**Kick-off memo: floor-mounted six-axis industrial robot arm**

Our customers run their own machining and welding lines, two shifts a day, and pay for their own repairs. They want an arm that loads machines, handles parts, grinds and welds. We plan 500 a year at a middle price.

**What it must do**
- Carry 20 kg with the load's centre 70 mm in front of the tool face, or 10 kg with its centre up to 200 mm off the tool axis.
- Reach 1721 mm from the first axis to the wrist centre, and serve machines over 280° around its foot.
- Turn the three main axes at 160 deg/s or more and the three wrist axes at 350 deg/s or more.
- Repeat a position within 0.1 mm.
- Hold its pose when power fails. The main axes need mechanical stops beyond their working range.

**What it must fit**
- Existing plinths, 450 mm square, with four M16 anchors on a 320 mm square. Cable connections may overhang at the back.
- Tooling to ISO 9409-1-50, with M6 threads.
- Our control cabinet: 380 V three-phase, 4.5 kW. It holds the drives and the stop circuits. Its two cables end in size 16B hoods.
- Ten signal cores and two 8 mm air lines for the user, brought as far as the elbow.
- At most 250 kg, for the customers' lifting gear.

**Where it works**
Grinding dust, spatter and splashed coolant: IP54. Any motor or cable must be replaceable with the arm on its plinth, and the axes set to zero again without a measuring machine.

**Our shop**
We are a machining and assembly shop. No workpiece may stand taller than 500 mm under our spindles, and tooling has to pay for itself within a few hundred arms.

---

**What 20 kg does at full stretch**

The load weighs 196 N. I place the tool face 144 mm from the wrist centre, so the load's centre lies 214 mm out and puts 196 × 0.214 = 42 Nm on the wrist's tilt and roll axes. The off-axis case puts 98 × 0.2 = 20 Nm on the last axis.

For the reach I set the shoulder 175 mm in front of the first axis, the lower arm at 765 mm, and the wrist 766 mm ahead of the elbow and 150 mm above it: 175 + 765 + √(766² + 150²) = 1720.5 mm. A shoulder on the first axis would need 175 mm more arm, and the load alone would then add 34 Nm to J2. The 150 mm offset puts the forearm's roll drive above the elbow drive, so that cables can enter it from behind.

Stretched out, the load puts 196 × 1.76 = 345 Nm on J2. With the arm's own weight I estimate 920 Nm, to be confirmed on the first arm. That figure governs the materials. A kilogram at the elbow costs J2 7.5 Nm, and one at the wrist 15 Nm. Base, turret and lower arm are therefore ductile iron, which is more than twice as stiff as aluminium in the same section. Elbow, forearm tube, fork and tilt body are aluminium A356.

**Getting torque to six axes and cables past them**

J1 could have its motor on the axis, but the harness would then have to wrap around the outside through 320° of travel. I use a hollow cycloidal reducer with a 42 mm cable tube through it. The motor stands 112 mm behind the axis on a 24:88 spur pair. The reducer's crossed-roller bearing is also the main bearing, rated for 4400 Nm of tilt against an estimated 3500 Nm in the worst pose. A carrier screw then sees 4 × 3500 / (9 × 0.116) = 13 kN, well below an M10's preload of about 40 kN.

J2 and J3 have their motors on the axis in open cups, each with a 121:1 cycloidal reducer. The harness passes them on the far side. J4 needs a hollow centre again: a 30:1 strain-wave reducer, with the motor 75 mm to the side on a 31:69 spur pair.

For J5 and J6 I weigh motors at the elbow with nested shafts against motors in the fork. Nested shafts would take weight off the wrist, but they need two concentric shafts with their bearings through the J4 reducer, and bevel gears for both axes. Motors in the fork weigh 2.9 kg and cost J2 about 39 Nm, which it can spare. Each drives a 5 mm pitch belt, 20:28, to a 50:1 strain-wave reducer. J6's belt turns a cross shaft on the tilt axis, and a mitre pair turns the corner. Tilting therefore also turns the flange a little, and the controller must correct for it.

Continuous torque is motor torque × ratio × efficiency, or the reducer's rating if that is lower:

- J1: 8.3 × 106 × 0.75 = 660 Nm, rated 540. Gravity doesn't load it. The load's inertia at full stretch is 20 × 1.934² = 75 kg m², and the peak is 1080 Nm.
- J2: 11.5 × 121 × 0.8 = 1110 Nm, rated 1078, against about 920.
- J3: 5.4 × 121 × 0.8 = 520 Nm, rated 410. The load takes 196 × 0.995 = 195. Forearm and wrist, an estimated 19 kg at about 0.65 m, take 120 more.
- J4: 1.27 × 67 × 0.65 = 55 Nm, rated 54, against 42 and a few more for the tilted wrist's own weight.
- J5: 1.27 × 70 × 0.68 = 60 Nm, rated 51, against 42 and a little of its own weight.
- J6: 0.64 × 70 × 0.63 = 28 Nm, against 20.

Speed is the other limit on the ratios. J6 at 555 deg/s turns its motor at 6480 rpm of an allowed 7000; J2 at 186 deg/s needs 3750 of 4500.

**Castings that stand under our spindles**

At 500 a year a sand pattern should pay and a die shouldn't. Welded boxes would need long seams on every arm. All large links are sand castings with about 1° of draft, about 3 mm of stock on most machined faces, and openings that carry the cores. The lower arm has 7 mm walls, with windows that support its core and let the harness through.

A one-piece forearm would stand 663 mm tall. I split it just behind the wrist covers into a 313 mm tube and a 362 mm fork, joined by a 56 mm spigot and eight M6 screws. These are driven from inside the tube through holes in its root. The tube's narrow part is 96 mm outside and 84 inside. Without its ribs, 580 Nm of bending gives 16 MPa, so stiffness and screw access set its size.

The spur gears are hobbed from 16MnCr5, case-hardened and ground in the bore. The trunnion and tool flange are turned from C45, pulleys from aluminium bar. Flat lids and plates are laser cut. Motors, reducers, bearings, seals, belts, clamps and connectors are bought.

Every output joint has a round pilot and one diamond pin. The pilot centres, the pin sets the angle, and its relieved flanks tolerate 0.1 mm in their distance. Friction carries the torque: at J3, eight M10 screws hold 8 × 40 kN × 0.15 × 0.046 m = 2.2 kNm against a 1030 Nm peak, and at J6 six M5 at 10 kN hold 95 Nm against 73. At J5 the M5 heads would press the cast aluminium with about 370 MPa, more than it bears, and the M6 heads on the forearm casting press about as hard; hardened washers must be added under both.

**Harness, assembly and repair**

The harness runs from the rear connector plate up the J1 tube to the turret, where the J1 and J2 cables leave it, then along the far side of the lower arm, partly inside it, and into the elbow. The wrist's cables and its earth wire go on through the J4 tube. Split rubber grommets seal around each cable, so one can be changed alone. At J1 the harness twists 160° over 0.7 m, or 229°/m. At J4 it is 150° over 0.45 m, or 333°/m, against cables bought for 360°/m. The wrist cables unplug behind the elbow lid.

Assembly goes upward. The turret, with its reducer, is set on the base and screwed from below, and the floor plate closes the base. The J1 and J2 drives and the lower arm follow. The elbow and the forearm are built on the bench and bolted on. The harness is drawn in before its clamps and grommets close. The connector plate and the battery hatch come last.

The J1 to J4 motors are reached from outside, and J5 and J6 under the wrist covers. J2 and J3 also have a screw in the input shaft, which a key reaches through the grease port in the arm's hub. The brakes are inside the motors, so the arm must be held up before one comes off. The repair manual therefore has the load taken off first and, for J2 and J3, the forearm tube hung in a taut sling from the customers' lifting gear: stretched out, the remaining 920 − 345 = 575 Nm on J2 puts about 53 kg on a sling 1.1 m from the shoulder, and the gear lifts 250. A round sling for 1 t is to come with the arm. A ground blade dropped into two slots across each joint sets zero. Neither is in the parts list yet.

**Check against the brief**

- 20 kg at 70 mm: met at rest, subject to the weight estimates for J2 and J3. The J4 bearing allows about 580 Nm, so the controller may not use J2's and J3's full peaks with the load stretched out.
- 10 kg at 200 mm off axis: met, 20 of 28 Nm.
- Reach: met, 1720.5 mm, rounded to 1721. Sweep: met, 320° of 280°.
- Speeds: met as top speeds, with 186 deg/s the slowest main axis (160 asked) and 400 the slowest wrist axis (350 asked). They are reached for moments only.
- Repeatability of 0.1 mm: to be tested, once lost motion is added up: J1's spur pair alone gives 0.12 / 88 / 29 × 1721 = 0.08 mm.
- Holding on power loss: to be tested. Every motor has a spring-applied brake; J2's must hold 920 / 121 = 7.6 Nm at the motor shaft.
- Stops: missed at full speed. They are in place on J1 to J3, about 2 to 3° past the software limits. They catch an axis that is jogged, or moved slowly with its brake released; a free fall isn't shown to be caught: from upright to level the stretched arm gains up to 920 J, and J2 at full speed has 650. A full-speed blow, up to an estimated 860 J on J1, crushes the pad and ends on the cast block; the pad is then renewed and the castings inspected. ISO 10218-1 asks the stops to halt the arm at full speed with its rated load, so before release the blocks and what strikes them must be worked out for that blow and the fall, strengthened if need be, and tested. The model still has stops that aren't worked out for it.
- Plinth: met, with a 380 mm plate for the 450 mm plinth, on the 320 mm pattern. Of the base, only the connector box overhangs, 20 mm above the floor.
- Tool face, cabinet hoods and user lines: met, with seven M6 on a 50 mm circle, two 16B housings, ten cores and two 8 mm lines.
- Mass: met, 210 kg of at most 250.
- 4.5 kW: to be tested. The motor ratings add up to 4.95 kW, so this relies on the axes not all working at full rating together. The controller must cap their sum, losses included.
- IP54: to be tested. Two-shift life: to be tested, with the J4 cables first because their twist margin is small. Reducer and bearing lives must be worked out.
- Repair on the plinth: met by the layout, with the forearm in a sling while the J2 or J3 motor is off. The wrist encoders lose their battery supply when unplugged and must be zeroed again. Zero setting: met by slots at all six joints once the blade is added; its accuracy is to be tested.
- Workpiece height: met. The lower arm lies flat. The base, stood on its front edge to machine the connector face, is the tallest, at about 462 mm of 500 as cast.
- Price and tooling payback: not costed; pattern quotes are needed first.

design.py (build123d, millimetres) builds the pieces and their assembly, and ends with product, the parts list, where each made piece names the folder of its shop programs. Its other words: bodies: what moves as one, the first standing still; joins: how the copies of a body hold; joints: a tree, each at 0 in the pose drawn; couples: gears, screws, belts and cables; cables: drawn only; order: each copy with the way it comes from, and how far; show: about six seconds of the product at work; stands: false if it is held, hung or bolted down; mounted: what a wall, door or bench holds; yearly: how many are made in a year; spec: the ratings, loads, sizes and flows of such a product; drives: what moves each axis; tools: tool points with their payload; unit: two parts of one bought reducer or screw. Part 1 of 5:

FILE: design.py
"""The arm faces -x."""

from functools import cache
from math import acos, asin, ceil, cos, degrees, pi, radians, sin, sqrt, tan
from typing import NamedTuple

from build123d import *


# ---------------------------------------------------------------- axes
SHOULDER_OFFSET, SHOULDER_HEIGHT, ARM_LENGTH = 175, 450, 765
ELBOW_OFFSET, FOREARM_LENGTH, FLANGE_REACH = 150, 766, 144
SHOULDER = Vector(-SHOULDER_OFFSET, 0, SHOULDER_HEIGHT)
ELBOW = SHOULDER + (0, 0, ARM_LENGTH)
WRIST = ELBOW + (-FOREARM_LENGTH, 0, ELBOW_OFFSET)

# ---------------------------------------------------------------- shop sizes
PLAY = 0.04  # comes off every pilot and shaft that is pushed in by hand
BEARING_FIT = 0.02  # interference of a pressed bearing ring or pin
LEAD = 0.5  # lead-in chamfer
BREAK = 0.4  # cut edges that a hand meets are broken by so much
FLOAT = 0.3  # end play of a support bearing's outer ring: the reducer alone locates its joint
COLLAR = 3.9  # of a cable tube; an O-ring presses it home in a recess of 4
DRAFT = 1
STOCK = 3  # on cast faces that are machined
PRINT = 30  # length of a core print
PITCH = {3: 0.5, 4: 0.7, 5: 0.8, 6: 1, 8: 1.25, 10: 1.5, 12: 1.75}
CLEARANCE = {3: 3.4, 4: 4.5, 5: 5.5, 6: 6.6, 8: 9, 10: 11, 12: 13.5}
HEAD = {3: 5.5, 4: 7, 5: 8.5, 6: 10, 8: 13, 10: 16, 12: 18}  # ISO 4762
COUNTERBORE = {3: 6.5, 4: 8, 5: 9.5, 6: 11, 8: 14, 10: 18, 12: 20}
HEX_KEY = {3: 2.5, 4: 3, 5: 4, 6: 5, 8: 6, 10: 8, 12: 10}
KEYS = {10: (3, 1.8, 1.4), 14: (5, 3, 2.3), 22: (6, 3.5, 2.8)}  # DIN 6885 by shaft: width, depth in the shaft, depth in the hub
PINS = {8: (5, 1.6, 6, 9), 6: (4, 1, 4, 5)}  # diamond pins by the hole that they enter: height of the head, width of its lands, diameter and length of the shank
PIN_LEAD = 0.3  # small, so that the pin's shoulder has a seat
CORD, GROOVE_DEPTH, GROOVE_WIDTH = 2, 1.6, 2.7  # O-rings, squeezed by a fifth
LUG, TOOTHED_WASHER, EARTH_SPOT = 1, 0.6, 14
GREASE_PLUG, PLUG_PITCH, PLUG_LENGTH, PLUG_SPOT, SEAL_WASHER = 10, 1, 8, 20, 1  # DIN 908 on DIN 7603 copper
POINT = 0.3  # a 118 degree drill's point, in diameters
MARK, MARK_DEPTH = 3.175, 1.5  # each axis is at zero when a ground setting blade drops into the two slots that lie in one plane across its joint
X, Y, Z = Vector(1, 0, 0), Vector(0, 1, 0), Vector(0, 0, 1)


def upright(x=0, y=0):
    """The frame of an axis along z."""
    return Plane((x, y, 0), X, Z)


def across(x=0, z=0):
    """The frame of an axis along y."""
    return Plane((x, 0, z), X, Y)


def along(y=0, z=0):
    """The frame of an axis along x."""
    return Plane((0, y, z), Y, X)


def polar(radius, angle):
    return radius * cos(radians(angle)), radius * sin(radians(angle))


def circle(diameter, count, start=0):
    """The places on a pitch circle."""
    return tuple(polar(diameter / 2, start + 360 * k / count) for k in range(count))


def corners(u, v, at=(0, 0)):
    """Four places, u and v to each side."""
    return tuple((at[0] + a * u, at[1] + b * v) for a, b in ((1, 1), (-1, 1), (-1, -1), (1, -1)))


CENTRE = ((0, 0),)


class Holes(NamedTuple):
    """Holes along an axis frame, from the height mouth to the height end. kind: drill, flat, tap or ream; fine: a thread's pitch, if it isn't the coarse one; lead: a chamfer at the mouth."""

    axis: Plane
    spots: tuple
    d: float
    mouth: float
    end: float
    kind: str = "drill"
    fine: float = 0
    lead: float = 0

    @property
    def pitch(self):
        return self.fine or PITCH[self.d]

    @property
    def depth(self):
        return abs(self.mouth - self.end)

    @property
    def way(self):
        return self.axis.z_dir * (1 if self.mouth > self.end else -1)

    @property
    def points(self):
        return [self.axis.from_local_coords((u, v, self.mouth)) for u, v in self.spots]

    @property
    def reverse(self):
        """Through holes, drilled from their other end."""
        return self._replace(mouth=self.end, end=self.mouth + (1 if self.mouth > self.end else -1))

    @property
    def pilot(self):
        """Diameter and depth of the drilled hole."""
        if self.kind == "tap":
            return round(self.d - self.pitch + 0.01, 1), self.depth + 3 * self.pitch
        return (self.d - 0.2, self.depth + 1.5) if self.kind == "ream" else (self.d, self.depth)

    @property
    def threads(self):
        return [{"male": False, "d": self.d, "pitch": self.pitch, "from": p, "to": p - self.way * self.depth} for p in self.points]


class Seat(NamedTuple):
    """A bored or milled round recess, from the height mouth to the height floor."""

    axis: Plane
    d: float
    mouth: float
    floor: float
    lead: float = LEAD
    island: float = 0  # a boss that stays in its middle


class Bolting(NamedTuple):
    """A set of socket screws: their heads bear at the height head, and the tapped piece begins at the height split."""

    axis: Plane
    spots: tuple
    size: int
    length: float
    head: float
    split: float

    @property
    def out(self):
        return 1 if self.head > self.split else -1

    @property
    def tapped(self):
        return Holes(self.axis, self.spots, self.size, self.split, self.head - self.out * (self.length + max(2, ceil(1.5 * PITCH[self.size]))), "tap")

    @property
    def clear(self):
        return Holes(self.axis, self.spots, CLEARANCE[self.size], self.head, self.split - self.out * 0.5)

    def sunk(self, mouth):
        return Holes(self.axis, self.spots, COUNTERBORE[self.size], mouth, self.head, "flat")

    def on(self, axis):
        """The same screws, seen from the piece on the other side."""
        return self._replace(axis=axis)

    @property
    def places(self):
        return [Plane(p, self.axis.x_dir, self.clear.way).location for p in self.clear.points]


def earthing(axis, face, out):
    """The screw that holds a bonding wire's lug and a toothed washer on bare metal, and nothing else."""
    return Bolting(axis, CENTRE, 5, 8, face + out * (LUG + TOOTHED_WASHER), face)


def grease_port(axis, face, end, sunk=4):
    """A plug's thread, and the flat that its washer seals on."""
    return Holes(axis, CENTRE, GREASE_PLUG, face, end, "tap", PLUG_PITCH), Seat(axis, PLUG_SPOT, face + (sunk if face > end else -sunk), face, 0)


class Dowel(NamedTuple):
    """A diamond pin between two faces that meet at the height split. Its shank is pressed into the made piece on the bench; its head points along the axis by out, and enters after the pilot.

    The pilot centres the joint and the head's two lands only clock it: its relieved flanks face the pilot, and let their distance be off by 0.1 either way."""

    axis: Plane
    spot: tuple
    d: int
    split: float
    out: int

    def hole(self, side):
        head, _, shank, length = PINS[self.d]
        d, depth, lead = (self.d, head, LEAD) if side == self.out else (shank, length, PIN_LEAD)
        return Holes(self.axis, (self.spot,), d, self.split, self.split + side * (depth + 0.5), "ream", lead=lead)

    def on(self, axis):
        return self._replace(axis=axis)

    @property
    def place(self):
        return self.axis.location * Plane((*self.spot, self.split), (*self.spot, 0), Z * self.out).location


class Mark(NamedTuple):
    """A milled zero slot: the ends of its floor, the way that it opens, and how far over the floor the cut begins."""

    start: tuple
    end: tuple
    way: Vector
    height: float = 2 * MARK


# ---------------------------------------------------------------- features
def eased(points):
    """The corners (u, v, r) of an outline, as (start, middle, end) of each: r > 0 rounds it, r < 0 chamfers it."""
    out = []
    for before, here, after in zip(points[-1:] + points[:-1], points, points[1:] + points[:1]):
        p, r = Vector(*here[:2]), here[2] if len(here) > 2 else 0
        a, b = (Vector(*before[:2]) - p).normalized(), (Vector(*after[:2]) - p).normalized()
        half = radians(a.get_angle(b)) / 2
        back = r / tan(half) if r > 0 else -r
        out.append((p + a * back, p + (a + b).normalized() * (r / sin(half) - r) if r > 0 else None, p + b * back))
    return out


def outline(points, plane=Plane.XY):
    """A sketch through corners, which may be rounded or chamfered."""
    points = list(points)
    if sum(a[0] * b[1] - a[1] * b[0] for a, b in zip(points, points[1:] + points[:1])) < 0:
        points.reverse()
    turns = eased(points)
    with BuildSketch(plane) as sketch:
        with BuildLine():
            for (start, middle, end), following in zip(turns, turns[1:] + turns[:1]):
                if middle is not None:
                    ThreePointArc(start, middle, end)
                elif (end - start).length > 1e-6:
                    Line(start, end)
                if (following[0] - end).length > 1e-6:
                    Line(end, following[0])
        make_face()
    return sketch.sketch


def box(u0, u1, v0, v1, r=0):
    """The corners of a rectangle."""
    return [(u0, v0, r), (u1, v0, r), (u1, v1, r), (u0, v1, r)]


def side_view(points, y):
    """A sketch of corners (x, z) in a plane along the arm."""
    return outline([(x, -z, *r) for x, z, *r in points], across().offset(y))


def turned(profile, axis=Plane.XY, mode=Mode.ADD):
    """A body of revolution through corners (diameter, height)."""
    half = outline([(d / 2, z, *r) for d, z, *r in profile], Plane(axis.origin, axis.x_dir, -axis.y_dir))
    return revolve(half, Axis(axis.origin, axis.z_dir), mode=mode)


def sleeve(bore, d, start, end, edge=0):
    """The profile of a ring or, without a bore, a cylinder."""
    return [(bore, start), (d, start, edge), (d, end, edge), (bore, end)]


def prism(points, axis, start, end, mode=Mode.ADD, taper=0):
    """An outline drawn along an axis frame, from one height to another."""
    if end > start:
        return extrude(outline(points, axis.offset(start)), end - start, taper=taper, mode=mode)
    back = Plane(axis.offset(start).origin, axis.x_dir, -axis.z_dir)
    return extrude(outline([(u, -v, *r) for u, v, *r in points], back), start - end, taper=taper, mode=mode)


def slab(points, *heights, mode=Mode.ADD, taper=0):
    """Corners (x, z) drawn along y, from the first height to each of the others."""
    for end in heights[1:]:
        prism([(x, -z, *r) for x, z, *r in points], across(), heights[0], end, mode, taper)


def drill(*sets, above=0.01):
    """Cuts holes as the tools leave them; above: how far the cut begins over the mouth."""
    for holes in sets:
        d, depth = holes.pilot
        rim = [(holes.d + 2 * holes.lead, above), (holes.d, -holes.lead)] if holes.lead else [(holes.d, above)]
        wall = [(holes.d, -holes.depth), (d, -holes.depth)] if d < holes.d else []
        floor = [(d, -depth), (0, -depth - POINT * d * (holes.kind != "flat"))]
        with BuildPart(mode=Mode.PRIVATE) as cutter:
            turned([(0, above), *rim, *wall, *floor])
        add([Plane(p, holes.axis.x_dir, holes.way).location * cutter.part for p in holes.points], mode=Mode.SUBTRACT)


def bore(*seats, above=0.01):
    """Cuts round recesses, each with its lead-in."""
    for axis, d, mouth, floor, lead, island in seats:
        out = 1 if mouth > floor else -1
        rim = [(d + 2 * lead, mouth + out * above), *([(d + 2 * lead, mouth), (d, mouth - out * lead)] if lead else [])]
        turned([(island, mouth + out * above), *rim, (d, floor), (island, floor)], axis, Mode.SUBTRACT)


def engrave(*marks):
    """Cuts zero slots."""
    for start, end, way, height in marks:
        run = Vector(end) - Vector(start)
        with BuildSketch(Plane(Vector(start) + run / 2, run, way)) as slot:
            SlotCenterToCenter(run.length, MARK)
        extrude(slot.sketch, height, dir=way, mode=Mode.SUBTRACT)


def sunk_in(holes, mouth):
    """The same holes, begun at another height."""
    return holes._replace(mouth=mouth)


def cut_out(body, rooms):
    """A casting as it leaves the sand: its outer body less its cores."""
    add(body)
    for room in rooms:
        add(room, mode=Mode.SUBTRACT)


# ---------------------------------------------------------------- motors: AC servos with brake and absolute encoder
class Motor(NamedTuple):
    frame: float
    length: float
    flange: float
    corner: float  # the circle that trims the flange
    pilot: float
    pilot_height: float
    pitch_circle: float
    screw: int
    shaft: int
    shaft_length: float
    shoulder: float
    key_length: float
    end_screw: int
    cap: float
    cap_length: float
    cord: float  # of the O-ring round the pilot
    flat_plugs: bool = False

    def bolting(self, axis, face, out, length):
        return Bolting(axis, circle(self.pitch_circle, 4, 45), self.screw, length, face + out * self.flange, face)

    @property
    def ring_step(self):
        return GROOVE_DEPTH * self.cord / CORD

    def sealed_seats(self, axis, face, floor):
        """The step for the O-ring and the pilot's bore, where the motor closes a grease room."""
        step = face - self.ring_step
        return [Seat(axis, self.pilot + GROOVE_WIDTH * self.cord, face, step, 0), Seat(axis, self.pilot, step, floor, 0.3)]


BIG_MOTOR = Motor(130, 211, 14, 164, 110, 5, 145, 8, 22, 55, 8, 32, 6, 84, 42, 2)
ELBOW_MOTOR = BIG_MOTOR._replace(length=186)
ROLL_MOTOR = Motor(60, 88, 8, 81, 50, 3, 70, 5, 14, 30, 5, 18, 5, 52, 24, 1.5)
TILT_MOTOR = ROLL_MOTOR._replace(flat_plugs=True)
WRIST_MOTOR = TILT_MOTOR._replace(length=76)
FLAT_PLUG, FLAT_PLUG_TOP, FLAT_PLUG_AT, FLAT_LEAD = 15, 35.5, 9.5, 33  # side by side over the encoder's cap, their leads along the motor


class Gear(NamedTuple):
    module: float
    teeth: int
    start: float
    end: float

    @property
    def tip(self):
        return self.module * (self.teeth + 2)


BACKLASH = 0.06  # off each wheel's teeth

# ---------------------------------------------------------------- base
PLATE, PLATE_TOP, FOOT_WIDTH, FOOT_RELIEF = 380, 27, 80, 4
CONE_FOOT, CONE_HEAD, CONE_TOP, BASE_WALL = 370, 274, 148, 9
BOX_WIDTH, BOX_REAR, BOX_BOTTOM, BOX_TOP, BOX_STEP = 252, 267, 20, 200, (148, 200)
BASE_BOSS, BASE_BOSS_TOP, BASE_CEILING = 176, 155, 126
PORT_SIZE, PORT_HEIGHT = (176, 116), 106  # the opening behind the connector plate
FLOOR_BOLTS = Holes(upright(), corners(160, 160), 18, PLATE_TOP, -1)  # M16 anchors on a square of 320
FLOOR_SPOTS = [Seat(upright(x, y), 32, PLATE_TOP + 1, PLATE_TOP - 2, 0) for x, y in FLOOR_BOLTS.spots]
FLOOR_PINS = Holes(upright(), ((-132, -174), (-132, 174)), 10, PLATE_TOP, -1, "ream")
EDGE_ROW = 11
EDGE_PINS = Holes(across(0, EDGE_ROW), ((-130, 0), (130, 0)), 8, -PLATE / 2, -PLATE / 2 + 7)  # they end short of the floor pin hole
EDGE_TAPS = Holes(across(0, EDGE_ROW), tuple((x, 0) for x in (-110, -90, -70, 70, 90, 110, 150)), 5, -PLATE / 2, -PLATE / 2 + 10, "tap")
BASE_MARK = Mark((0, 116, CONE_TOP - MARK_DEPTH), (0, 140, CONE_TOP - MARK_DEPTH), Z)
CLAMP_BORE, CLAMP_HEIGHT, CLAMP_WIDTH, CLAMP_LENGTH, CLAMP_SPAN = 40, 58, 71, 30, 52  # DIN 3015-1 clamps of group 5
CLAMP_GRIP = CLAMP_HEIGHT - 8

# ---------------------------------------------------------------- end stops
# Each buffer is met 2 to 3 degrees past the controller's limit and is pressed against a cast block; its stud or screw only keeps it in place.
# The pads catch an axis that is jogged, or moved with its brake released. In a run the controller watches the braking ramp before each limit, and drops the brakes if it isn't kept.
# A blow at full speed and reach (860, 650 and 170 J on J1 to J3) crushes the pad and ends on the block; the pad is then renewed and the castings are inspected.
DOG_REACH, DOG_WIDTH = 160, 30
J1_STOP, J1_STOP_ANGLE = 28, 18  # the block's width at the box's step; the dog meets a buffer so many degrees from the rear
J1_BUFFER, J1_BUFFER_HEIGHT, J1_BUFFER_AT, J1_STUD = 30, 15, (138, 178), (6, 10)  # radius and height of its place; thread and length of its stud
BUFFER, BUFFER_HEIGHT, BUFFER_BUSH, BUFFER_SCREW = 28, 24, 3, 6  # of J2 and J3
LUG_FACE, STOP_FACE, STOP_HORN = 53, 43, 2  # the lugs on the lower arm; the buffers' feet, so deep that the lugs pass over the screws; how far a cradle reaches round its buffer


def stop_flank(radius, z):
    """A place (x, y) on the flank of the J1 stop, which lies parallel to the dog that meets it."""
    back = DOG_WIDTH / 2 + J1_BUFFER_HEIGHT + (z - J1_BUFFER_AT[1]) * tan(radians(DRAFT))
    return Vector(radius, -back).rotate(Axis.Z, J1_STOP_ANGLE)


def j1_stud_hole(side):
    place, way = stop_flank(*J1_BUFFER_AT), Y.rotate(Axis.X, DRAFT).rotate(Axis.Z, J1_STOP_ANGLE)
    return Holes(Plane((place.X, side * place.Y, J1_BUFFER_AT[1]), z_dir=(way.X, side * way.Y, way.Z)), CENTRE, J1_STUD[0], 0, -J1_STUD[1] - 1.5, "tap")


J1_STUD_HOLES = [j1_stud_hole(side) for side in (-1, 1)]


def buffer_screws(axis, spots):
    return Bolting(axis, spots, BUFFER_SCREW, 16, STOP_FACE + BUFFER_BUSH, STOP_FACE)


def cradles(screws):
    return [Seat(across(p.X, p.Z), BUFFER + 0.4, STOP_FACE + BUFFER_HEIGHT, STOP_FACE, 0) for p in screws.tapped.points]


def stop_blocks(screws, root, lengths):
    """For each buffer a ledge to stand on and a block behind it; both grow out of the cup, from the radius root. lengths: of each block at root and tip."""
    for spot, (length, end) in zip(screws.spots, lengths):
        out, tip = Vector(spot).normalized(), Vector(spot).length + BUFFER / 2 + 7
        behind = Vector(-out.Y, out.X) * (1 if length > 0 else -1)
        ledge = ((root + 1, -BUFFER / 2 - 5, 0), (tip - 2, -BUFFER / 2 - 5, 14), (tip - 2, 2, 0), (root + 1, 2, 0))
        block = ((root, -STOP_HORN, 0), (tip, -STOP_HORN, 3), (tip, end, 12), (root, abs(length), 0))
        for shape, top in ((ledge, STOP_FACE + 2), (block, STOP_FACE + BUFFER_HEIGHT)):
            prism([(*tuple(out * r + behind * s)[:2], edge) for r, s, edge in shape], screws.axis, 0, top, taper=DRAFT)


# ---------------------------------------------------------------- J1: hollow cycloidal reducer on a crossed-roller main bearing
# The skirt has room for a flange of 220, and in that size only crossed rollers bear enough: 34 rollers of 14 on a circle of 154, which allow a tilting moment of 4400 N m.
# The worst pose asks 3500 N m: J2's peak, the weight on the shoulder's offset, the inertia force at the shoulder, 265 above the bearing, and J1 at full speed.
# At that moment a carrier screw takes 13 kN of its 40 kN of preload, and a case screw 6 of 25.
J1_RATIO = 29
J1_CARRIER, J1_RACE, J1_PILOT, J1_FLANGE = 150, 174, 182, 220
J1_CASE_BOTTOM, J1_FLANGE_BOTTOM, J1_SEAT, J1_CASE_TOP, J1_INPUT_TOP = 157, 172, 196, 214, 246
J1_GEAR, J1_PINION = Gear(2, 88, 259, 277), Gear(2, 24, 257, 279)
J1_MOTOR_AT, J1_MOTOR_FACE = J1_GEAR.module * (J1_GEAR.teeth + J1_PINION.teeth) / 2, 313
J1_BEARING, J1_BEARING_AT, J1_SEAL = (60, 78, 10), 280, (48, 62, 8)
J1_SEAL_TOP = J1_BEARING_AT + J1_BEARING[2] + 1 + J1_SEAL[2]
J1_TUBE_BORE, J1_TUBE_COLLAR, J1_GEAR_PILOT = 42, 64, 58
J1_CARRIER_SCREWS = Bolting(upright(), circle(116, 9), 10, 40, BASE_CEILING, CONE_TOP)
J1_DOWEL = Dowel(upright(), polar(58, 180), 8, CONE_TOP, 1)
J1_CASE_SCREWS = Bolting(upright(), circle(204, 12, 15), 8, 40, J1_FLANGE_BOTTOM, J1_SEAT)
J1_GEAR_SCREWS = Bolting(upright(), circle(74, 6), 5, 25, J1_INPUT_TOP + 16, J1_INPUT_TOP)
J1_MOTOR_SCREWS = BIG_MOTOR.bolting(upright(J1_MOTOR_AT), J1_MOTOR_FACE, 1, 30)
DRAIN_AT, DRAIN_HEIGHT, DRAIN_RING = (27, 36), 135, 8  # old grease leaves by the bottom of the reducer, through its carrier and the base
J1_DRAIN, J1_DRAIN_SEAT = grease_port(across(DRAIN_AT[0], DRAIN_HEIGHT), CONE_HEAD / 2 - 3, CONE_HEAD / 2 - 14, 12)
DRAIN_PASSAGE = Holes(J1_DRAIN.axis, CENTRE, J1_DRAIN.pilot[0], J1_DRAIN.mouth, DRAIN_AT[1] - 3)
DRAIN_WELL = Holes(upright(*DRAIN_AT), CENTRE, 6, CONE_TOP, DRAIN_HEIGHT)
CONNECTOR_SHEET, GASKET = 6.35, 0.8
PORT_SCREWS = Bolting(along(0, PORT_HEIGHT), (*corners(98, 68), (0, 68), (0, -68)), 5, 14, BOX_REAR + GASKET + CONNECTOR_SHEET, BOX_REAR)
BASE_OPENING, FLOOR_PLATE, FLOOR_SHEET, FLOOR_RECESS = 340, 363, 6.35, 12  # a plate closes the base from below
FLOOR_PLATE_TOP = FLOOR_RECESS - GASKET
FLOOR_SEAT = Seat(upright(), FLOOR_PLATE + 1, 0, FLOOR_RECESS, 0)
FLOOR_SCREWS = Bolting(upright(), circle(352, 8, 22.5), 4, 14, FLOOR_PLATE_TOP - FLOOR_SHEET, FLOOR_RECESS)
FLOOR_DRAIN = 10  # a porous plug in the floor plate, under the J1 tube, lets condensation out between the feet
HATCH_AXIS, HATCH_FACE, HATCH_SHEET = across(209, 98), 122, 2.28  # the encoders' cells lie behind a hatch in the far side of the box
HATCH, HATCH_OPENING, HATCH_BED = box(-45, 45, -58, 58, 9), box(-33, 33, -46, 46, 10), box(-46, 46, -59, 59, 10)
HATCH_SCREWS = Bolting(HATCH_AXIS, (*corners(39, 36), (0, 52), (0, -52)), 4, 10, HATCH_FACE + GASKET + HATCH_SHEET, HATCH_FACE)
BASE_EARTH = earthing(upright(*polar(38, 20)), BASE_CEILING, -1)
BASE_SEATS_TOP = [Seat(upright(), J1_CARRIER, BASE_BOSS_TOP, CONE_TOP), Seat(upright(), J1_TUBE_COLLAR + 0.4, CONE_TOP, CONE_TOP - 4),
                  Seat(upright(), J1_SEAL[0], CONE_TOP - 4, BASE_CEILING - STOCK - 1)]
BASE_HEAD_SEAT = Seat(upright(), 140, BASE_CEILING - STOCK, BASE_CEILING, 0)


@cache
def base_body():
    with BuildPart() as part:
        flare = (CONE_FOOT - CONE_HEAD) / (CONE_TOP - PLATE_TOP) * (PLATE_TOP - BOX_BOTTOM)
        turned([(0, BOX_BOTTOM), (CONE_FOOT + flare, BOX_BOTTOM), (CONE_HEAD, CONE_TOP, 5), (BASE_BOSS + 2, CONE_TOP), (BASE_BOSS, BASE_BOSS_TOP + STOCK), (0, BASE_BOSS_TOP + STOCK)])
        with BuildPart() as rear_box:
            prism(box(20, BOX_REAR + 4.5, -BOX_WIDTH / 2, BOX_WIDTH / 2, 4), upright(), BOX_BOTTOM, BOX_TOP, taper=DRAFT)
            slab([(0, CONE_TOP), (BOX_STEP[0], CONE_TOP, 8), (BOX_STEP[1] + 1, BOX_TOP + 1), (0, BOX_TOP + 1)], -BOX_WIDTH, BOX_WIDTH, mode=Mode.SUBTRACT)
            fillet([e for e in rear_box.edges() if abs(e.center().Y) > 100 and e.center().Z > CONE_TOP - 1 and 30 < e.center().X < BOX_REAR - 5], 3)
        fillet(part.edges().filter_by(GeomType.HYPERBOLA), 12)
        with BuildPart():
            plate, relief = box(-PLATE / 2, PLATE / 2, -PLATE / 2, PLATE / 2, 5), PLATE / 2 - FOOT_WIDTH
            prism(plate, upright(), BOX_BOTTOM, PLATE_TOP, taper=DRAFT)
            prism(plate, upright(), BOX_BOTTOM, -STOCK, taper=DRAFT)
            prism([(-relief - 1, -STOCK - 1), (relief + 1, -STOCK - 1), (relief, FOOT_RELIEF), (-relief, FOOT_RELIEF)], along(), -PLATE, PLATE, Mode.SUBTRACT)
        fillet([e for e in part.edges(Select.NEW) if abs(e.center().Z - PLATE_TOP) < 0.1 and e.center().X < PLATE / 2 - 5], 5)
        nose, belly = (stop_flank(radius, CONE_TOP - 1) for radius in (120, DOG_REACH))
        flank = [(nose.X, nose.Y, 3), (belly.X, belly.Y, 20), (BOX_STEP[1] + 3, J1_STOP / 2, 0)]
        prism(flank + [(x, -y, r) for x, y, r in reversed(flank)], upright(), CONE_TOP - 1, BOX_TOP - 2, taper=DRAFT)  # the stop of J1
    return part.part


@cache
def base_rooms():
    """The inside of cone and box, open to the floor, to the rear and up the J1 axis."""
    with BuildPart() as part:
        slope = (CONE_FOOT - CONE_HEAD) / (CONE_TOP - PLATE_TOP)
        foot, roof = CONE_FOOT - 2.2 * BASE_WALL - 10, CONE_TOP - BASE_WALL - 1
        turned([(0, -PRINT), (foot, -PRINT), (foot, PLATE_TOP + 10 / slope, 12), (CONE_HEAD - 2.2 * BASE_WALL + 10 * slope, roof, 8), (BASE_BOSS, roof, 8),
                (BASE_BOSS - 24, BASE_CEILING - 2, 4), (J1_SEAL[0] - 2 * STOCK, BASE_CEILING - 2), (J1_SEAL[0] - 2 * STOCK, BASE_BOSS_TOP + PRINT), (0, BASE_BOSS_TOP + PRINT)])
        half, back = BOX_WIDTH / 2 - BASE_WALL - 1, BOX_REAR - 15
        slab([(90, BOX_BOTTOM + BASE_WALL), (back, BOX_BOTTOM + BASE_WALL, 5), (back, BOX_TOP - BASE_WALL, 5), (BOX_STEP[1] + 4, BOX_TOP - BASE_WALL, 5), (BOX_STEP[0] + 3, roof, 12), (90, roof)], -half, half)
        prism(box(-PORT_SIZE[0] / 2, PORT_SIZE[0] / 2, -PORT_SIZE[1] / 2, PORT_SIZE[1] / 2, 10), along(0, PORT_HEIGHT), back - 5, BOX_REAR + PRINT)
        slab(box(DRAIN_AT[0] - 13, DRAIN_AT[0] + 13, DRAIN_HEIGHT - 12, CONE_TOP, 4), 72, CONE_FOOT / 2, mode=Mode.SUBTRACT)  # rib round the drain
    return (part.part,)


@cache
def make_base():
    with BuildPart() as part:
        cut_out(base_body(), base_rooms())
        prism(box(-PLATE, BOX_REAR, -PLATE, PLATE), upright(), 0, BOX_TOP + 1, Mode.INTERSECT)
        bore(Seat(upright(), BASE_BOSS + 6, BASE_BOSS_TOP + STOCK + 1, BASE_BOSS_TOP, 0), *BASE_SEATS_TOP, BASE_HEAD_SEAT, FLOOR_SEAT, *FLOOR_SPOTS, J1_DRAIN_SEAT)
        drill(FLOOR_BOLTS, FLOOR_PINS, EDGE_PINS, EDGE_TAPS, J1_CARRIER_SCREWS.clear, J1_DOWEL.hole(-1), *J1_STUD_HOLES, PORT_SCREWS.tapped, FLOOR_SCREWS.tapped, BASE_EARTH.tapped)
        prism(HATCH_BED, HATCH_AXIS, HATCH_FACE, BOX_WIDTH / 2 + 1, Mode.SUBTRACT)
        prism(HATCH_OPENING, HATCH_AXIS, HATCH_FACE - BASE_WALL, HATCH_FACE + 1, Mode.SUBTRACT)
        drill(HATCH_SCREWS.tapped, DRAIN_PASSAGE, J1_DRAIN, DRAIN_WELL)
        engrave(BASE_MARK)
    return part.part


# ---------------------------------------------------------------- J2 and J3: cycloidal reducers on the motors' axes
class Cycloid(NamedTuple):
    """Diameters, then heights along y from the motor's face."""

    flange: float
    pilot: float
    carrier: float
    case_start: float
    seat: float
    case_end: float
    face: float
    ratio: int
    case_screws: Bolting
    arm_screws: Bolting
    dowel: Dowel


J2 = Cycloid(242, 198, 170, 44, 73, 97, 108, 121, Bolting(across(), circle(222, 16, 11.25), 8, 30, 88, 73), Bolting(across(), circle(136, 12, 15), 12, 40, 128, 108), Dowel(across(), (0, 68), 8, 108, -1))
J3 = Cycloid(176, 136, 120, 52, 83, 107, 118, 121, Bolting(across(), circle(159, 16, 11.25), 6, 30, 100, 83), Bolting(across(), circle(92, 8, 22.5), 10, 35, 135, 118), Dowel(across(), (0, 46), 8, 118, -1))
DIAPHRAGM, INPUT_SEAL, SPIGOT = 21, (40, 62, 8), 4
CASE_PILOT, LINK_PILOT = 12, 8  # how far a case's pilot is held in its bore, and an output's in its link
NOSE_ROOM = 2  # a cup's bore runs on so far past the case's nose, which keeps the nose off the cast wall


def cup_seats(axis, reducer, spot):
    """The motor's side and the reducer's side of a cup."""
    return ([Seat(axis, spot, -STOCK - 1, 0, 0), Seat(axis, BIG_MOTOR.pilot, 0, BIG_MOTOR.pilot_height + 0.5), Seat(axis, INPUT_SEAL[1], BIG_MOTOR.pilot_height + 0.5, 10 + INPUT_SEAL[2])],
            [Seat(axis, reducer.pilot, reducer.seat, reducer.case_start - NOSE_ROOM)])


def cup_pockets(axis, reducer, inside, rim):
    """The drafted hollows of a cup, as the pattern draws them."""
    lean = 2 * tan(radians(DRAFT))
    turned([(0, -STOCK), (inside, -STOCK, 1), (inside - lean * rim, rim - 1), (0, rim - 1)], axis, Mode.SUBTRACT)
    mouth, step = reducer.seat + 2 * STOCK, reducer.seat - CASE_PILOT + 1
    turned([(0, DIAPHRAGM), (reducer.pilot - 8, DIAPHRAGM, 6), (reducer.pilot - 5, step), (reducer.pilot - 4, mouth), (0, mouth)], axis, Mode.SUBTRACT)
    turned([(0, -STOCK - 1), (55, -STOCK - 1), (54, 0), (56, DIAPHRAGM + 1), (0, DIAPHRAGM + 1)], axis, Mode.SUBTRACT)


# ---------------------------------------------------------------- turret
SKIRT, SKIRT_BORE, SKIRT_BOTTOM, DRUM, DRUM_BOTTOM, DRUM_TOP = 240, 227, 160, 260, 221, 291
TURRET_BOSS, TURRET_BOSS_TOP = 88, 302
PAD_BOTTOM, PAD_WIDTH = 243, 130
CUP, CUP_INSIDE, CUP_RIM = 252, 234, -35
WEB_NEAR, WEB_FAR, WEB_BOTTOM, WEB_KNEE, WEB_WALL = -80, 48, 251, 352, 10
J2_AXIS = across(SHOULDER.X, SHOULDER.Z)
J2_STOP_RADIUS, J2_LUG_ANGLE = 162, 24
J2_STOP_SCREWS = buffer_screws(J2_AXIS, tuple(polar(J2_STOP_RADIUS, -90 - a) for a in (182, -112)))
J2_MOTOR_SCREWS = BIG_MOTOR.bolting(J2_AXIS, 0, -1, 25)  # their holes stop short of the grease
WEB_TAPS = Holes(across(-162, 283), corners(17.5, 20), 6, WEB_NEAR, WEB_NEAR + WEB_WALL + 2, "tap")
J2_GREASE, J2_GREASE_SEAT = grease_port(across(SHOULDER.X, SHOULDER.Z + 93), -8, DIAPHRAGM + 9)
J1_GREASE, J1_GREASE_SEAT = grease_port(upright(36, -62), DRUM_TOP - 3, J1_BEARING_AT - 4)
CUP_TAPS = Holes(J2_AXIS, ((-78, -8), (-78, 8)), 5, 0, 8, "tap")
TURRET_MARKS = [Mark((0, SKIRT / 2 - MARK_DEPTH, SKIRT_BOTTOM - 2), (0, SKIRT / 2 - MARK_DEPTH, SKIRT_BOTTOM + 14), Y),  # of J1 and J2
                Mark(*((SHOULDER.X, y, SHOULDER.Z + CUP / 2 - 1 - MARK_DEPTH) for y in (LUG_FACE - 8, J2.seat + 2)), Z)]
CLAMP_AT, TURRET_NECK = 100, J1_SEAL[1] - 12
TURRET_PORT = Seat(upright(), J1_SEAL[1] - 6, J1_SEAL_TOP - 1, TURRET_BOSS_TOP + 4, 0)  # its grommet closes the J1 tube against splash and dust
TURRET_EARTH = earthing(upright(28, 60), TURRET_BOSS_TOP, 1)
TURRET_EARTH_SEAT = Seat(TURRET_EARTH.axis, EARTH_SPOT, TURRET_BOSS_TOP + 5, TURRET_BOSS_TOP, 0)
TURRET_CLAMP_SCREWS = Bolting(upright(0, CLAMP_AT), circle(CLAMP_SPAN, 2), 6, 60, TURRET_BOSS_TOP + CLAMP_GRIP, TURRET_BOSS_TOP)
BRACKET_SHEET, BRACKET_AT, BRACKET_FOOT = 2.28, (-17, -62), DRUM_TOP + 5
BRACKET_SCREWS = Bolting(upright(*BRACKET_AT), ((-25, -16), (25, -16)), 5, 8, BRACKET_FOOT + BRACKET_SHEET, BRACKET_FOOT)
BRACKET_PAD = box(BRACKET_AT[0] - 35, BRACKET_AT[0] + 35, BRACKET_AT[1] - 26, 0)
J1_PILOT_PLAY = 0.1  # this bore is milled, and the centre gear's bearing settles the reducer in it before its screws are tightened
TURRET_SEATS_BELOW = [Seat(upright(), SKIRT_BORE - 2, J1_SEAT - STOCK - 1, J1_SEAT, 0), Seat(upright(), J1_PILOT + J1_PILOT_PLAY, J1_SEAT, J1_CASE_TOP + 1),
                      Seat(upright(), J1_BEARING[1], J1_BEARING_AT, J1_BEARING_AT + J1_BEARING[2] + FLOAT), Seat(upright(), J1_SEAL[1], J1_BEARING_AT + J1_BEARING[2] + FLOAT, J1_SEAL_TOP)]
TURRET_BEARING_SPOT = Seat(upright(), 96, J1_BEARING_AT - STOCK - 1, J1_BEARING_AT, 0)
J1_MOTOR_SEATS = BIG_MOTOR.sealed_seats(upright(J1_MOTOR_AT), J1_MOTOR_FACE, J1_MOTOR_FACE - BIG_MOTOR.pilot_height - 0.5)
BRACKET_FLAT = (BRACKET_PAD[0][0] - 2, BRACKET_PAD[1][0] + 2, BRACKET_PAD[0][1] - 2, BRACKET_AT[1] + 6)
CLAMP_FLAT = (-39, 39, CLAMP_AT - CLAMP_LENGTH / 2 - 3, CLAMP_AT + CLAMP_LENGTH / 2 + 3)
J2_CUP_SEATS = cup_seats(J2_AXIS, J2, BIG_MOTOR.corner + 2)
J2_STOP_SEATS = cradles(J2_STOP_SCREWS)
MOTOR_PAD = box(J1_MOTOR_AT - PAD_WIDTH / 2, J1_MOTOR_AT + PAD_WIDTH / 2 + 1, -PAD_WIDTH / 2, PAD_WIDTH / 2)


def web_slant(z):
    """The y of the cup's rim, which runs out to the near web below the J2 axis."""
    return CUP_RIM + (WEB_NEAR - CUP_RIM) * (SHOULDER.Z - z) / (SHOULDER.Z - WEB_KNEE)


@cache
def turret_drum():
    with BuildPart() as part:
        turned([(0, SKIRT_BOTTOM - 5), (SKIRT - 22, SKIRT_BOTTOM - 5), (SKIRT, SKIRT_BOTTOM - 2), (SKIRT, DRUM_BOTTOM - 1.5), (DRUM, DRUM_BOTTOM + 1, 2), (DRUM, DRUM_TOP - 3, 4), (DRUM - 24, DRUM_TOP + 1), (0, DRUM_TOP + 1)])
        prism([(0, DRUM_TOP), (DRUM / 2 + 5, DRUM_TOP - 2), (DRUM / 2 + 5, 400), (-DRUM / 2 - 5, 400), (-DRUM / 2 - 5, DRUM_TOP - 2)], along(), -DRUM, DRUM, Mode.SUBTRACT)
    return part.part


@cache
def turret_cup():
    with BuildPart() as part:
        turned([(0, WEB_NEAR - 1), (CUP - 3, WEB_NEAR - 1), (CUP, 0), (CUP - 2.6, J2.seat + STOCK), (0, J2.seat + STOCK)], J2_AXIS)
    return part.part


@cache
def turret_body():
    with BuildPart() as part:
        with BuildPart():
            add(turret_cup())
            slab([(-204, WEB_BOTTOM, 3), (-276, 380), (SHOULDER.X, SHOULDER.Z), (-82, 400), (-92, DRUM_TOP - 3), (-92, WEB_BOTTOM)], 0, WEB_NEAR, WEB_FAR, taper=DRAFT)
            prism([(CUP_RIM, 700), (CUP_RIM, SHOULDER.Z, 90), (WEB_NEAR, WEB_KNEE, 40), (WEB_NEAR, 200), (-200, 200), (-200, 700)], along(), -400, 0, Mode.SUBTRACT)
            cup_pockets(J2_AXIS, J2, CUP_INSIDE, WEB_NEAR - 2)
        add(turret_drum())
        turned([(0, DRUM_TOP - 6), (TURRET_BOSS, DRUM_TOP - 6), (TURRET_BOSS - 4, TURRET_BOSS_TOP + 1), (0, TURRET_BOSS_TOP + 4)])
        slab([(MOTOR_PAD[0][0], PAD_BOTTOM), (MOTOR_PAD[1][0] + 1, PAD_BOTTOM - 1, 4), (MOTOR_PAD[1][0] + 1, J1_MOTOR_FACE + STOCK + 0.5), (MOTOR_PAD[0][0] - 1, J1_MOTOR_FACE + STOCK + 0.5)], 0, -PAD_WIDTH / 2, PAD_WIDTH / 2, taper=DRAFT)
        for more, bottom, top in ((0, SKIRT_BOTTOM - 2, DRUM_BOTTOM + 4), (9, DRUM_BOTTOM + 2, WEB_BOTTOM + 4)):  # the stop dog and its root
            with BuildPart() as dog:
                half = DOG_WIDTH / 2 + more / 2
                slab(box(-DOG_REACH - more, 3 - SKIRT / 2, bottom, top), 0, -half, half, taper=3)
                fillet([e for e in dog.edges().filter_by(Axis.Z) if abs(e.center().Y) > 1 and e.center().X < -SKIRT / 2], 10)
        slab([(-172, 573), (-142, 593, 20), (-104, 606, 16), (-80, 578, 16), (-82, 548), (-84, 530), (-102, 549), (-128, 562)], 0, -8, 8, taper=3)  # lifting eye
        turned([(0, -9), (24, -9), (22, 0), (24, 9), (0, 9)], across(-112, 580), Mode.SUBTRACT)
        for a in (-112, -22, 68, 158):  # ribs in the cup
            with BuildPart(mode=Mode.PRIVATE) as rib:
                loft([outline(box(r, CUP_INSIDE / 2 + 3, -w, w), J2_AXIS.offset(y)) for r, w, y in ((86, 3.5, -2), (CUP_INSIDE / 2 - 1, 2.5, CUP_RIM + 2))])
            add(rib.part.rotate(Axis(J2_AXIS.origin, Y), a))
        turned([(0, -2), (19.5, -2), (18, J2_GREASE.mouth - 2), (0, J2_GREASE.mouth - 2)], J2_GREASE_SEAT.axis)
        stop_blocks(J2_STOP_SCREWS, J2.pilot / 2 + 4, ((-62, 52), (45, 35)))  # the front one runs on into the drum
        slab(box(-37, 37, DRUM_TOP - 8, TURRET_BOSS_TOP + 4), 0, CLAMP_AT + CLAMP_LENGTH / 2 + 1, taper=DRAFT)  # bed of the harness clamp
        slab(box(BRACKET_PAD[0][0], BRACKET_PAD[1][0], DRUM_TOP - 8, BRACKET_FOOT + STOCK), 0, BRACKET_PAD[0][1], taper=DRAFT)
    return part.part


@cache
def turret_rooms():
    """The gear room of J1, and the pocket between the webs."""
    with BuildPart() as gears:
        turned([(0, SKIRT_BOTTOM - PRINT), (SKIRT_BORE, SKIRT_BOTTOM - PRINT), (SKIRT_BORE, J1_SEAT - 2), (J1_PILOT - 5, J1_SEAT - 2), (J1_PILOT - 5, J1_CASE_TOP), (J1_PILOT + 3, J1_CASE_TOP), (J1_PILOT + 3, J1_CASE_TOP + 10), (J1_PILOT + 22, J1_CASE_TOP + 20, 6),
                (J1_PILOT + 22, J1_BEARING_AT + 1, 3), (100, J1_BEARING_AT + 1), (92, J1_BEARING_AT - 2), (J1_BEARING[1] - 5, J1_BEARING_AT - 2), (J1_BEARING[1] - 5, J1_BEARING_AT + 8), (TURRET_NECK, J1_BEARING_AT + 8),
                (TURRET_NECK, TURRET_BOSS_TOP + PRINT), (0, TURRET_BOSS_TOP + PRINT)])
        turned([(0, PAD_BOTTOM + 7), (60, PAD_BOTTOM + 7, 3), (60, J1_BEARING_AT + 8, 6), (96, J1_BEARING_AT + 12, 3), (96, J1_MOTOR_FACE + PRINT), (0, J1_MOTOR_FACE + PRINT)], upright(J1_MOTOR_AT))
    with BuildPart() as pocket:
        near, far = WEB_NEAR + WEB_WALL, WEB_FAR - WEB_WALL
        prism([(near, WEB_BOTTOM + WEB_WALL, 3), (near, WEB_KNEE - 3), (web_slant(400) + WEB_WALL, 400), (far, 400), (far, WEB_BOTTOM + WEB_WALL, 3)], along(), -300, -132)
        slab([(-140, DRUM_TOP + WEB_WALL), (-104, DRUM_TOP + WEB_WALL, 8), (-100, WEB_KNEE), (-140, WEB_KNEE)], near, far)
        add(turret_cup(), mode=Mode.SUBTRACT)
        front = J2_STOP_SCREWS.tapped.points[0]
        turned(sleeve(0, 18, far - 18, far + 1), across(front.X, front.Z), Mode.SUBTRACT)
    return gears.part, pocket.part


@cache
def make_turret():
    with BuildPart() as part:
        cut_out(turret_body(), turret_rooms())
        prism(box(-200, 200, -200, 200), upright(), SKIRT_BOTTOM, 100, Mode.SUBTRACT)
        turned(sleeve(0, CUP + 4, J2.seat, J2.seat + 2 * STOCK), J2_AXIS, Mode.SUBTRACT)
        prism(box(MOTOR_PAD[0][0] - 2, 200, -70, 70), upright(), J1_MOTOR_FACE, J1_MOTOR_FACE + 6, Mode.SUBTRACT)
        prism(box(*CLAMP_FLAT), upright(), TURRET_BOSS_TOP, TURRET_BOSS_TOP + 7, Mode.SUBTRACT)
        prism(box(*BRACKET_FLAT), upright(), BRACKET_FOOT, BRACKET_FOOT + 5, Mode.SUBTRACT)
        bore(*TURRET_SEATS_BELOW, TURRET_BEARING_SPOT, *J1_MOTOR_SEATS, *J2_CUP_SEATS[0], *J2_CUP_SEATS[1], *J2_STOP_SEATS, J2_GREASE_SEAT, J1_GREASE_SEAT, TURRET_EARTH_SEAT, TURRET_PORT)
        drill(J1_CASE_SCREWS.tapped, J1_MOTOR_SCREWS.tapped, J2_MOTOR_SCREWS.tapped, J2.case_screws.on(J2_AXIS).tapped, J2_STOP_SCREWS.tapped,
              WEB_TAPS, CUP_TAPS, J2_GREASE, J1_GREASE, TURRET_CLAMP_SCREWS.tapped, BRACKET_SCREWS.tapped, TURRET_EARTH.tapped)
        engrave(*TURRET_MARKS)
    return part.part


# ---------------------------------------------------------------- lower arm, about the J2 axis
ARM_NEAR, ARM_PARTING, ARM_FAR, ARM_WALL, ARM_BEVEL = 69, 114, 180, 7, 9
ARM_BACK = ((-115, 178), (470, 155), (860, 170))  # the far side is an arc through these heights and depths
ARM_DATUM = 166  # the far rims of both hubs are faced flat
LOWER_HUB, UPPER_HUB = 111, 88  # radii
ARM_WAIST = ((0, LOWER_HUB), (78, 104), (200, 90), (320, 79), (444, 74), (597, 76), (680, 82), (ARM_LENGTH, UPPER_HUB))  # height, half width
ARM_WINDOW, ARM_WINDOW_AT = (76, 120), 408
CABLE_WINDOW, CABLE_WINDOWS_AT = (56, 110), (290, 505)  # on the far side
J3_AXIS = across(0, ARM_LENGTH)
J3_STOP_RADIUS, J3_LUG_ANGLE = 122, 21
LUGS = ((across(), -90, 143, 182, J2_LUG_ANGLE), (J3_AXIS, 90, 101, 143, J3_LUG_ANGLE))  # axis, direction, radii, half angle
LUG_BLEND = ((-2, 6), (0.5, 5), (2.5, 2.5), (6, 1))  # height over the arm's face, and how far a lug's foot flares there
ARM_HUBS = ((across(), J2, LOWER_HUB), (J3_AXIS, J3, UPPER_HUB))
ARM_CLAMPS = ((170, 164), (620, 159))  # height and face of the harness clamps
ARM_CLAMP_SCREWS = [Bolting(across(0, z), circle(CLAMP_SPAN, 2), 6, 60, y + CLAMP_GRIP, y) for z, y in ARM_CLAMPS]
CLAMP_BED = box(-CLAMP_WIDTH / 2 - 1, CLAMP_WIDTH / 2 + 1, -CLAMP_LENGTH / 2 - 1, CLAMP_LENGTH / 2 + 1, 4)
PORT_BOSS, GATE_FLAT = 26, 0.8 - LOWER_HUB
ARM_SEATS_NEAR = [Seat(axis, reducer.carrier, reducer.face - LINK_PILOT, reducer.face, LEAD, PORT_BOSS) for axis, reducer, _ in ARM_HUBS]
ARM_SEATS_FAR = [Seat(axis, reducer.carrier - 6, reducer.arm_screws.head + STOCK, reducer.arm_screws.head, 0) for axis, reducer, _ in ARM_HUBS]
ARM_GREASE = [grease_port(axis, reducer.arm_screws.head, reducer.face - LINK_PILOT - 3)[0] for axis, reducer, _ in ARM_HUBS]  # a key reaches the input shaft's screw through them
ARM_EARTH = earthing(across(0, 40), J2.arm_screws.head, 1)
ARM_MARKS = [Mark(*(axis.from_local_coords((*polar(inner + more, direction), LUG_FACE + MARK_DEPTH)) for more in (-3, 10)), -Y) for axis, direction, inner, _, _ in LUGS]


def arm_outline(y, inset):
    with BuildSketch(Plane.XZ.offset(-y)) as sketch:
        with BuildLine():
            for side in (1, -1):
                Spline([(side * (half - inset), z) for z, half in ARM_WAIST], tangents=((0, 1), (0, 1)))
            ThreePointArc((inset - LOWER_HUB, 0), (0, inset - LOWER_HUB), (LOWER_HUB - inset, 0))
            ThreePointArc((inset - UPPER_HUB, ARM_LENGTH), (0, ARM_LENGTH + UPPER_HUB - inset), (UPPER_HUB - inset, ARM_LENGTH))
        make_face()
    return sketch.sketch


def behind_arm(wall):
    """Cuts the far side's curve."""
    with BuildSketch(Plane.YZ) as sketch:
        with BuildLine():
            curve = ThreePointArc(*((y - wall, z) for z, y in ARM_BACK))
            Polyline(curve @ 1, (ARM_FAR + 10, ARM_BACK[2][0]), (ARM_FAR + 10, ARM_BACK[0][0]), curve @ 0)
        make_face()
    extrude(sketch.sketch, LOWER_HUB + 10, both=True, mode=Mode.SUBTRACT)


def sector(axis, direction, inner, outer, half, inset=0, r=9):
    """The outline of a lug that curves about a joint."""
    inner, outer, half = inner + inset, outer - inset, half - degrees(2 * inset / (inner + outer))
    with BuildSketch(axis) as sketch:
        with BuildLine():
            for radius in (inner, outer):
                ThreePointArc(*(polar(radius, direction + a) for a in (-half, 0, half)))
            for a in (-half, half):
                Line(polar(inner, direction + a), polar(outer, direction + a))
        make_face()
        fillet(sketch.vertices(), r)
    return sketch.sketch

@cache
def arm_body():
    lean = tan(radians(DRAFT))
    with BuildPart() as part:
        loft([arm_outline(y, abs(y - ARM_PARTING) * lean + more) for y, more in
              ((ARM_NEAR, ARM_BEVEL), (ARM_NEAR + ARM_BEVEL + 1, 0), (ARM_PARTING, 0), (ARM_FAR, 0))], ruled=True)
        behind_arm(0)
        fillet(max(part.faces(), key=lambda f: f.center().Y).edges(), 5)
        prism(box(-140, 140, -1000, 140), across(), ARM_DATUM + STOCK, ARM_FAR, Mode.SUBTRACT)
        for screws in ARM_CLAMP_SCREWS:
            prism(CLAMP_BED, screws.axis, screws.split - 8, screws.split + 2, taper=3)
        for (axis, reducer, _), radius, horn in zip(ARM_HUBS, (CUP / 2 + 5, 96), (-97, 87)):  # cut back to clear the cups
            face = reducer.face - LINK_PILOT
            turned([(0, face), (2 * radius, face, 2), (2 * radius + 2, ARM_NEAR - 1), (0, ARM_NEAR - 1)], axis, Mode.SUBTRACT)
            way = 1 if horn < 0 else -1
            prism([(face, -horn), (ARM_NEAR - 1, -horn + way), (ARM_NEAR - 1, -way * 140), (face, -way * 140)], along(0, axis.origin.Z), -140, 140, Mode.SUBTRACT)
        for axis, direction, inner, outer, half in LUGS:
            foot = [sector(axis.offset(ARM_NEAR - rise), direction, inner + flare - 1.5 + rise / 8, outer, half, -flare, 9 + flare) for rise, flare in LUG_BLEND]
            loft([*foot, *(sector(axis.offset(LUG_FACE + 2 - inset), direction, inner, outer, half, inset, 9 - inset) for inset in (0, 2))], ruled=True)
        for axis, reducer, radius in ARM_HUBS:  # the screws lie in a dish
            floor = reducer.arm_screws.head + 2
            turned([(0, floor), (2 * radius - 28, floor, 8), (2 * radius - 24, ARM_FAR + 1), (0, ARM_FAR + 1)], axis, Mode.SUBTRACT)
    return part.part


@cache
def arm_rooms():
    with BuildPart() as part:
        loft([arm_outline(y, ARM_WALL + more) for y, more in ((ARM_NEAR + ARM_WALL, ARM_BEVEL - 3), (ARM_NEAR + ARM_BEVEL + 4, 0), (ARM_FAR, 1))], ruled=True)
        behind_arm(ARM_WALL)
        for (axis, _, _), radius, horn in zip(ARM_HUBS, (141, 105), (-106, 96)):
            turned(sleeve(0, 2 * radius, ARM_NEAR, ARM_FAR), axis, Mode.SUBTRACT)
            prism(box(-140, 140, *sorted((horn, -140 if horn > 0 else 140))), axis, ARM_NEAR, ARM_FAR, Mode.SUBTRACT)
        for p in (p for screws in ARM_CLAMP_SCREWS for p in screws.tapped.points):
            turned([(0, p.Y - 20), (16, p.Y - 20, 3), (22, p.Y), (0, p.Y)], across(p.X, p.Z), Mode.SUBTRACT)
        prism(box(-ARM_WINDOW[0] / 2, ARM_WINDOW[0] / 2, -ARM_WINDOW[1] / 2, ARM_WINDOW[1] / 2, 18), across(0, ARM_WINDOW_AT), ARM_NEAR + ARM_WALL + 1, ARM_NEAR - PRINT, taper=DRAFT)
        for z in CABLE_WINDOWS_AT:
            prism(box(-CABLE_WINDOW[0] / 2, CABLE_WINDOW[0] / 2, -CABLE_WINDOW[1] / 2, CABLE_WINDOW[1] / 2, 20), across(0, z), ARM_BACK[1][1] - ARM_WALL - 2, ARM_FAR + 5, taper=DRAFT)
        for axis, direction, inner, outer, half in LUGS:
            loft([sector(axis.offset(y), direction, inner, outer, half, inset, 6) for y, inset in ((ARM_NEAR + 16, 6.5), (LUG_FACE - 15, 7.5))], ruled=True)
    return (part.part,)


@cache
def make_lower_arm():
    with BuildPart() as part:
        cut_out(arm_body(), arm_rooms())
        prism(box(-140, 140, -1000, 140), across(), ARM_DATUM, ARM_FAR, Mode.SUBTRACT)
        prism(box(-40, 40, 0, ARM_FAR), upright(), GATE_FLAT, GATE_FLAT - 5, Mode.SUBTRACT)
        bore(*ARM_SEATS_NEAR, *ARM_SEATS_FAR)
        for screws in ARM_CLAMP_SCREWS:
            prism(box(-40, 40, -20, 20), screws.axis, screws.split, ARM_FAR, Mode.SUBTRACT)
            drill(screws.tapped)
        for axis, reducer, _ in ARM_HUBS:
            drill(reducer.arm_screws.on(axis).clear, reducer.dowel.on(axis).hole(1))
        drill(*ARM_GREASE, ARM_EARTH.tapped)
        engrave(*ARM_MARKS)
    return part.part


# ---------------------------------------------------------------- elbow housing, about the J3 axis
ELBOW_CUP, ELBOW_CUP_INSIDE, ELBOW_RIM = 181, 166.5, -69
BARREL, BARREL_WALL, BARREL_FRONT, BARREL_REAR = 164, 7, -135, 87
J4_AXIS = along(0, ELBOW_OFFSET)
J4_GEAR, J4_PINION = Gear(1.5, 69, -87, -72), Gear(1.5, 31, -89, -71)
J4_MOTOR_ANGLE = 195
J4_MOTOR_AT = polar(J4_GEAR.module * (J4_GEAR.teeth + J4_PINION.teeth) / 2, J4_MOTOR_ANGLE)
J4_MOTOR_AXIS, J4_MOTOR_FACE, J4_PAD = along(J4_MOTOR_AT[0], ELBOW_OFFSET + J4_MOTOR_AT[1]), -53, 66
NOTCH_SIDE, NOTCH_BOTTOM, NOTCH_TOP = -28, 91, 182
NOTCH_INSIDE = NOTCH_SIDE + BARREL_WALL
LEAD_PORT = Seat(across(51, 158), 42, NOTCH_SIDE - 1, NOTCH_INSIDE + 1, 0)  # the leads of J3 and J4 leave the cable room through the notch's wall, and their plugs of 32 pass it
PLUG_PANEL, PLUG_SHEET = -14, 2.28  # the wrist's cables are plugged together on a bracket inside that wall, in reach through the lid
PLUG_BRACKET_SCREWS = Bolting(across(PLUG_PANEL - 16, ELBOW_OFFSET), circle(24, 2, 90), 4, 12, NOTCH_SIDE - SEAL_WASHER, NOTCH_INSIDE)
PLUG_BRACKET_HOLES = sunk_in(PLUG_BRACKET_SCREWS.clear, NOTCH_SIDE)
J4_RATIO, J4_RING, J4_PILOT, J4_OUTPUT, J4_OUTPUT_PILOT = 30, 162, 120, 140, 100  # hollow strain-wave reducer of size 32
J4_RING_FRONT, J4_FACE, J4_WALL, J4_SEAL, J4_TUBE_BORE, J4_TUBE_COLLAR = -163, -171, -69, (35, 47, 7), 30, 49
J4_CASE_SCREWS = Bolting(J4_AXIS, circle(148, 12, 15), 5, 35, J4_RING_FRONT + 6, BARREL_FRONT)
J4_GEAR_SCREWS = Bolting(J4_AXIS, circle(60, 6), 4, 16, J4_GEAR.end - 5, J4_GEAR.start)
J4_MOTOR_SCREWS = ROLL_MOTOR.bolting(J4_MOTOR_AXIS, J4_MOTOR_FACE, 1, 16)
J3_MOTOR_SCREWS = BIG_MOTOR.bolting(across(), 0, -1, 30)
J3_STOP_SCREWS = buffer_screws(across(), tuple(polar(J3_STOP_RADIUS, 90 + a) for a in (111, -131)))
J3_STOP_BLOCKS = ((46, 36), (-53, 21))  # the front one is 24 thick behind its buffer; the rear one leans on the barrel
J3_CUP_SEATS = cup_seats(across(), J3, BIG_MOTOR.corner + 1)
J3_STOP_SEATS = cradles(J3_STOP_SCREWS)
ELBOW_RIBS = ((-54, -46), (18, 26))
ELBOW_BOSS_TOP = 239
ELBOW_BOSS_TAPS = Holes(upright(), ((-80, 0), (62, 0)), 8, ELBOW_BOSS_TOP, ELBOW_BOSS_TOP - 16, "tap")  # blind, for the user's valves
ELBOW_BOSS_FOOT = 211  # the rear boss runs on into the cable room, and leaves 6 under the drill's point
HARNESS_PORT, HARNESS_PORT_AT = 54, 12  # on the far side
HARNESS_SEATS = [Seat(across(HARNESS_PORT_AT, ELBOW_OFFSET), d, mouth, floor, 0) for d, mouth, floor in ((HARNESS_PORT + 16, BARREL / 2 + STOCK + 1, BARREL / 2 + 0.5), (HARNESS_PORT, BARREL / 2 + 0.5, 68))]
LID_AXIS, LID, LID_OPENING, LID_SHEET, LID_SEAT = along(20, 156), 92, 66, 2.28, BARREL_REAR - 3
LID_SCREWS = Bolting(LID_AXIS, circle(80, 4, 45), 4, 14, LID_SEAT + GASKET + LID_SHEET, LID_SEAT)
ELBOW_LID_SEAT = Seat(LID_AXIS, LID + 1, BARREL_REAR + 3, LID_SEAT, 0)
J4_PAD_SIDE = J4_MOTOR_AT[0] - J4_PAD / 2
J4_GREASE, J4_GREASE_SEAT = grease_port(across(-91, 117), J4_PAD_SIDE + 1.5, J4_PAD_SIDE + 14)
J4_VENT, J4_VENT_SEAT = grease_port(across(-100, ELBOW_OFFSET), BARREL / 2 - 2, J4_PILOT / 2 - 5)  # on the far side
J3_DRAIN, J3_DRAIN_SEAT = grease_port(along(36, 0), ELBOW_CUP / 2 - 2.5, J3.pilot / 2 - 7)  # at the back
ELBOW_EARTH = earthing(across(-62, ELBOW_OFFSET), BARREL / 2 - 2, 1)
ELBOW_EARTH_SEAT = Seat(ELBOW_EARTH.axis, EARTH_SPOT, BARREL / 2 + 1, ELBOW_EARTH.split, 0)
J4_SEATS = [Seat(J4_AXIS, J4_PILOT, BARREL_FRONT, BARREL_FRONT + 13), Seat(J4_AXIS, J4_SEAL[1], J4_WALL, J4_WALL + J4_SEAL[2] + 1)]
J4_MOTOR_SEATS = ROLL_MOTOR.sealed_seats(J4_MOTOR_AXIS, J4_MOTOR_FACE, J4_WALL - 2)
J4_MOTOR_FLAT = [(J4_MOTOR_FACE, -(NOTCH_TOP - 2), 10), (J4_MOTOR_FACE + 22, -(NOTCH_TOP - 2), 10), (J4_MOTOR_FACE + 22, -(NOTCH_BOTTOM - 2), 10), (J4_MOTOR_FACE, -(NOTCH_BOTTOM - 2), 10)]
J4_MOTOR_FLAT_END = J4_MOTOR_AT[0] + ROLL_MOTOR.frame / 2 + 1
J4_MARK_FLOOR, J4_MARK_TOP, J4_MARK_PAD = J4_RING / 2 + 2, J4_RING / 2 + 5, (19, 14)  # the slots of J4 lie in pads on the far side, so that the blade passes over the reducer
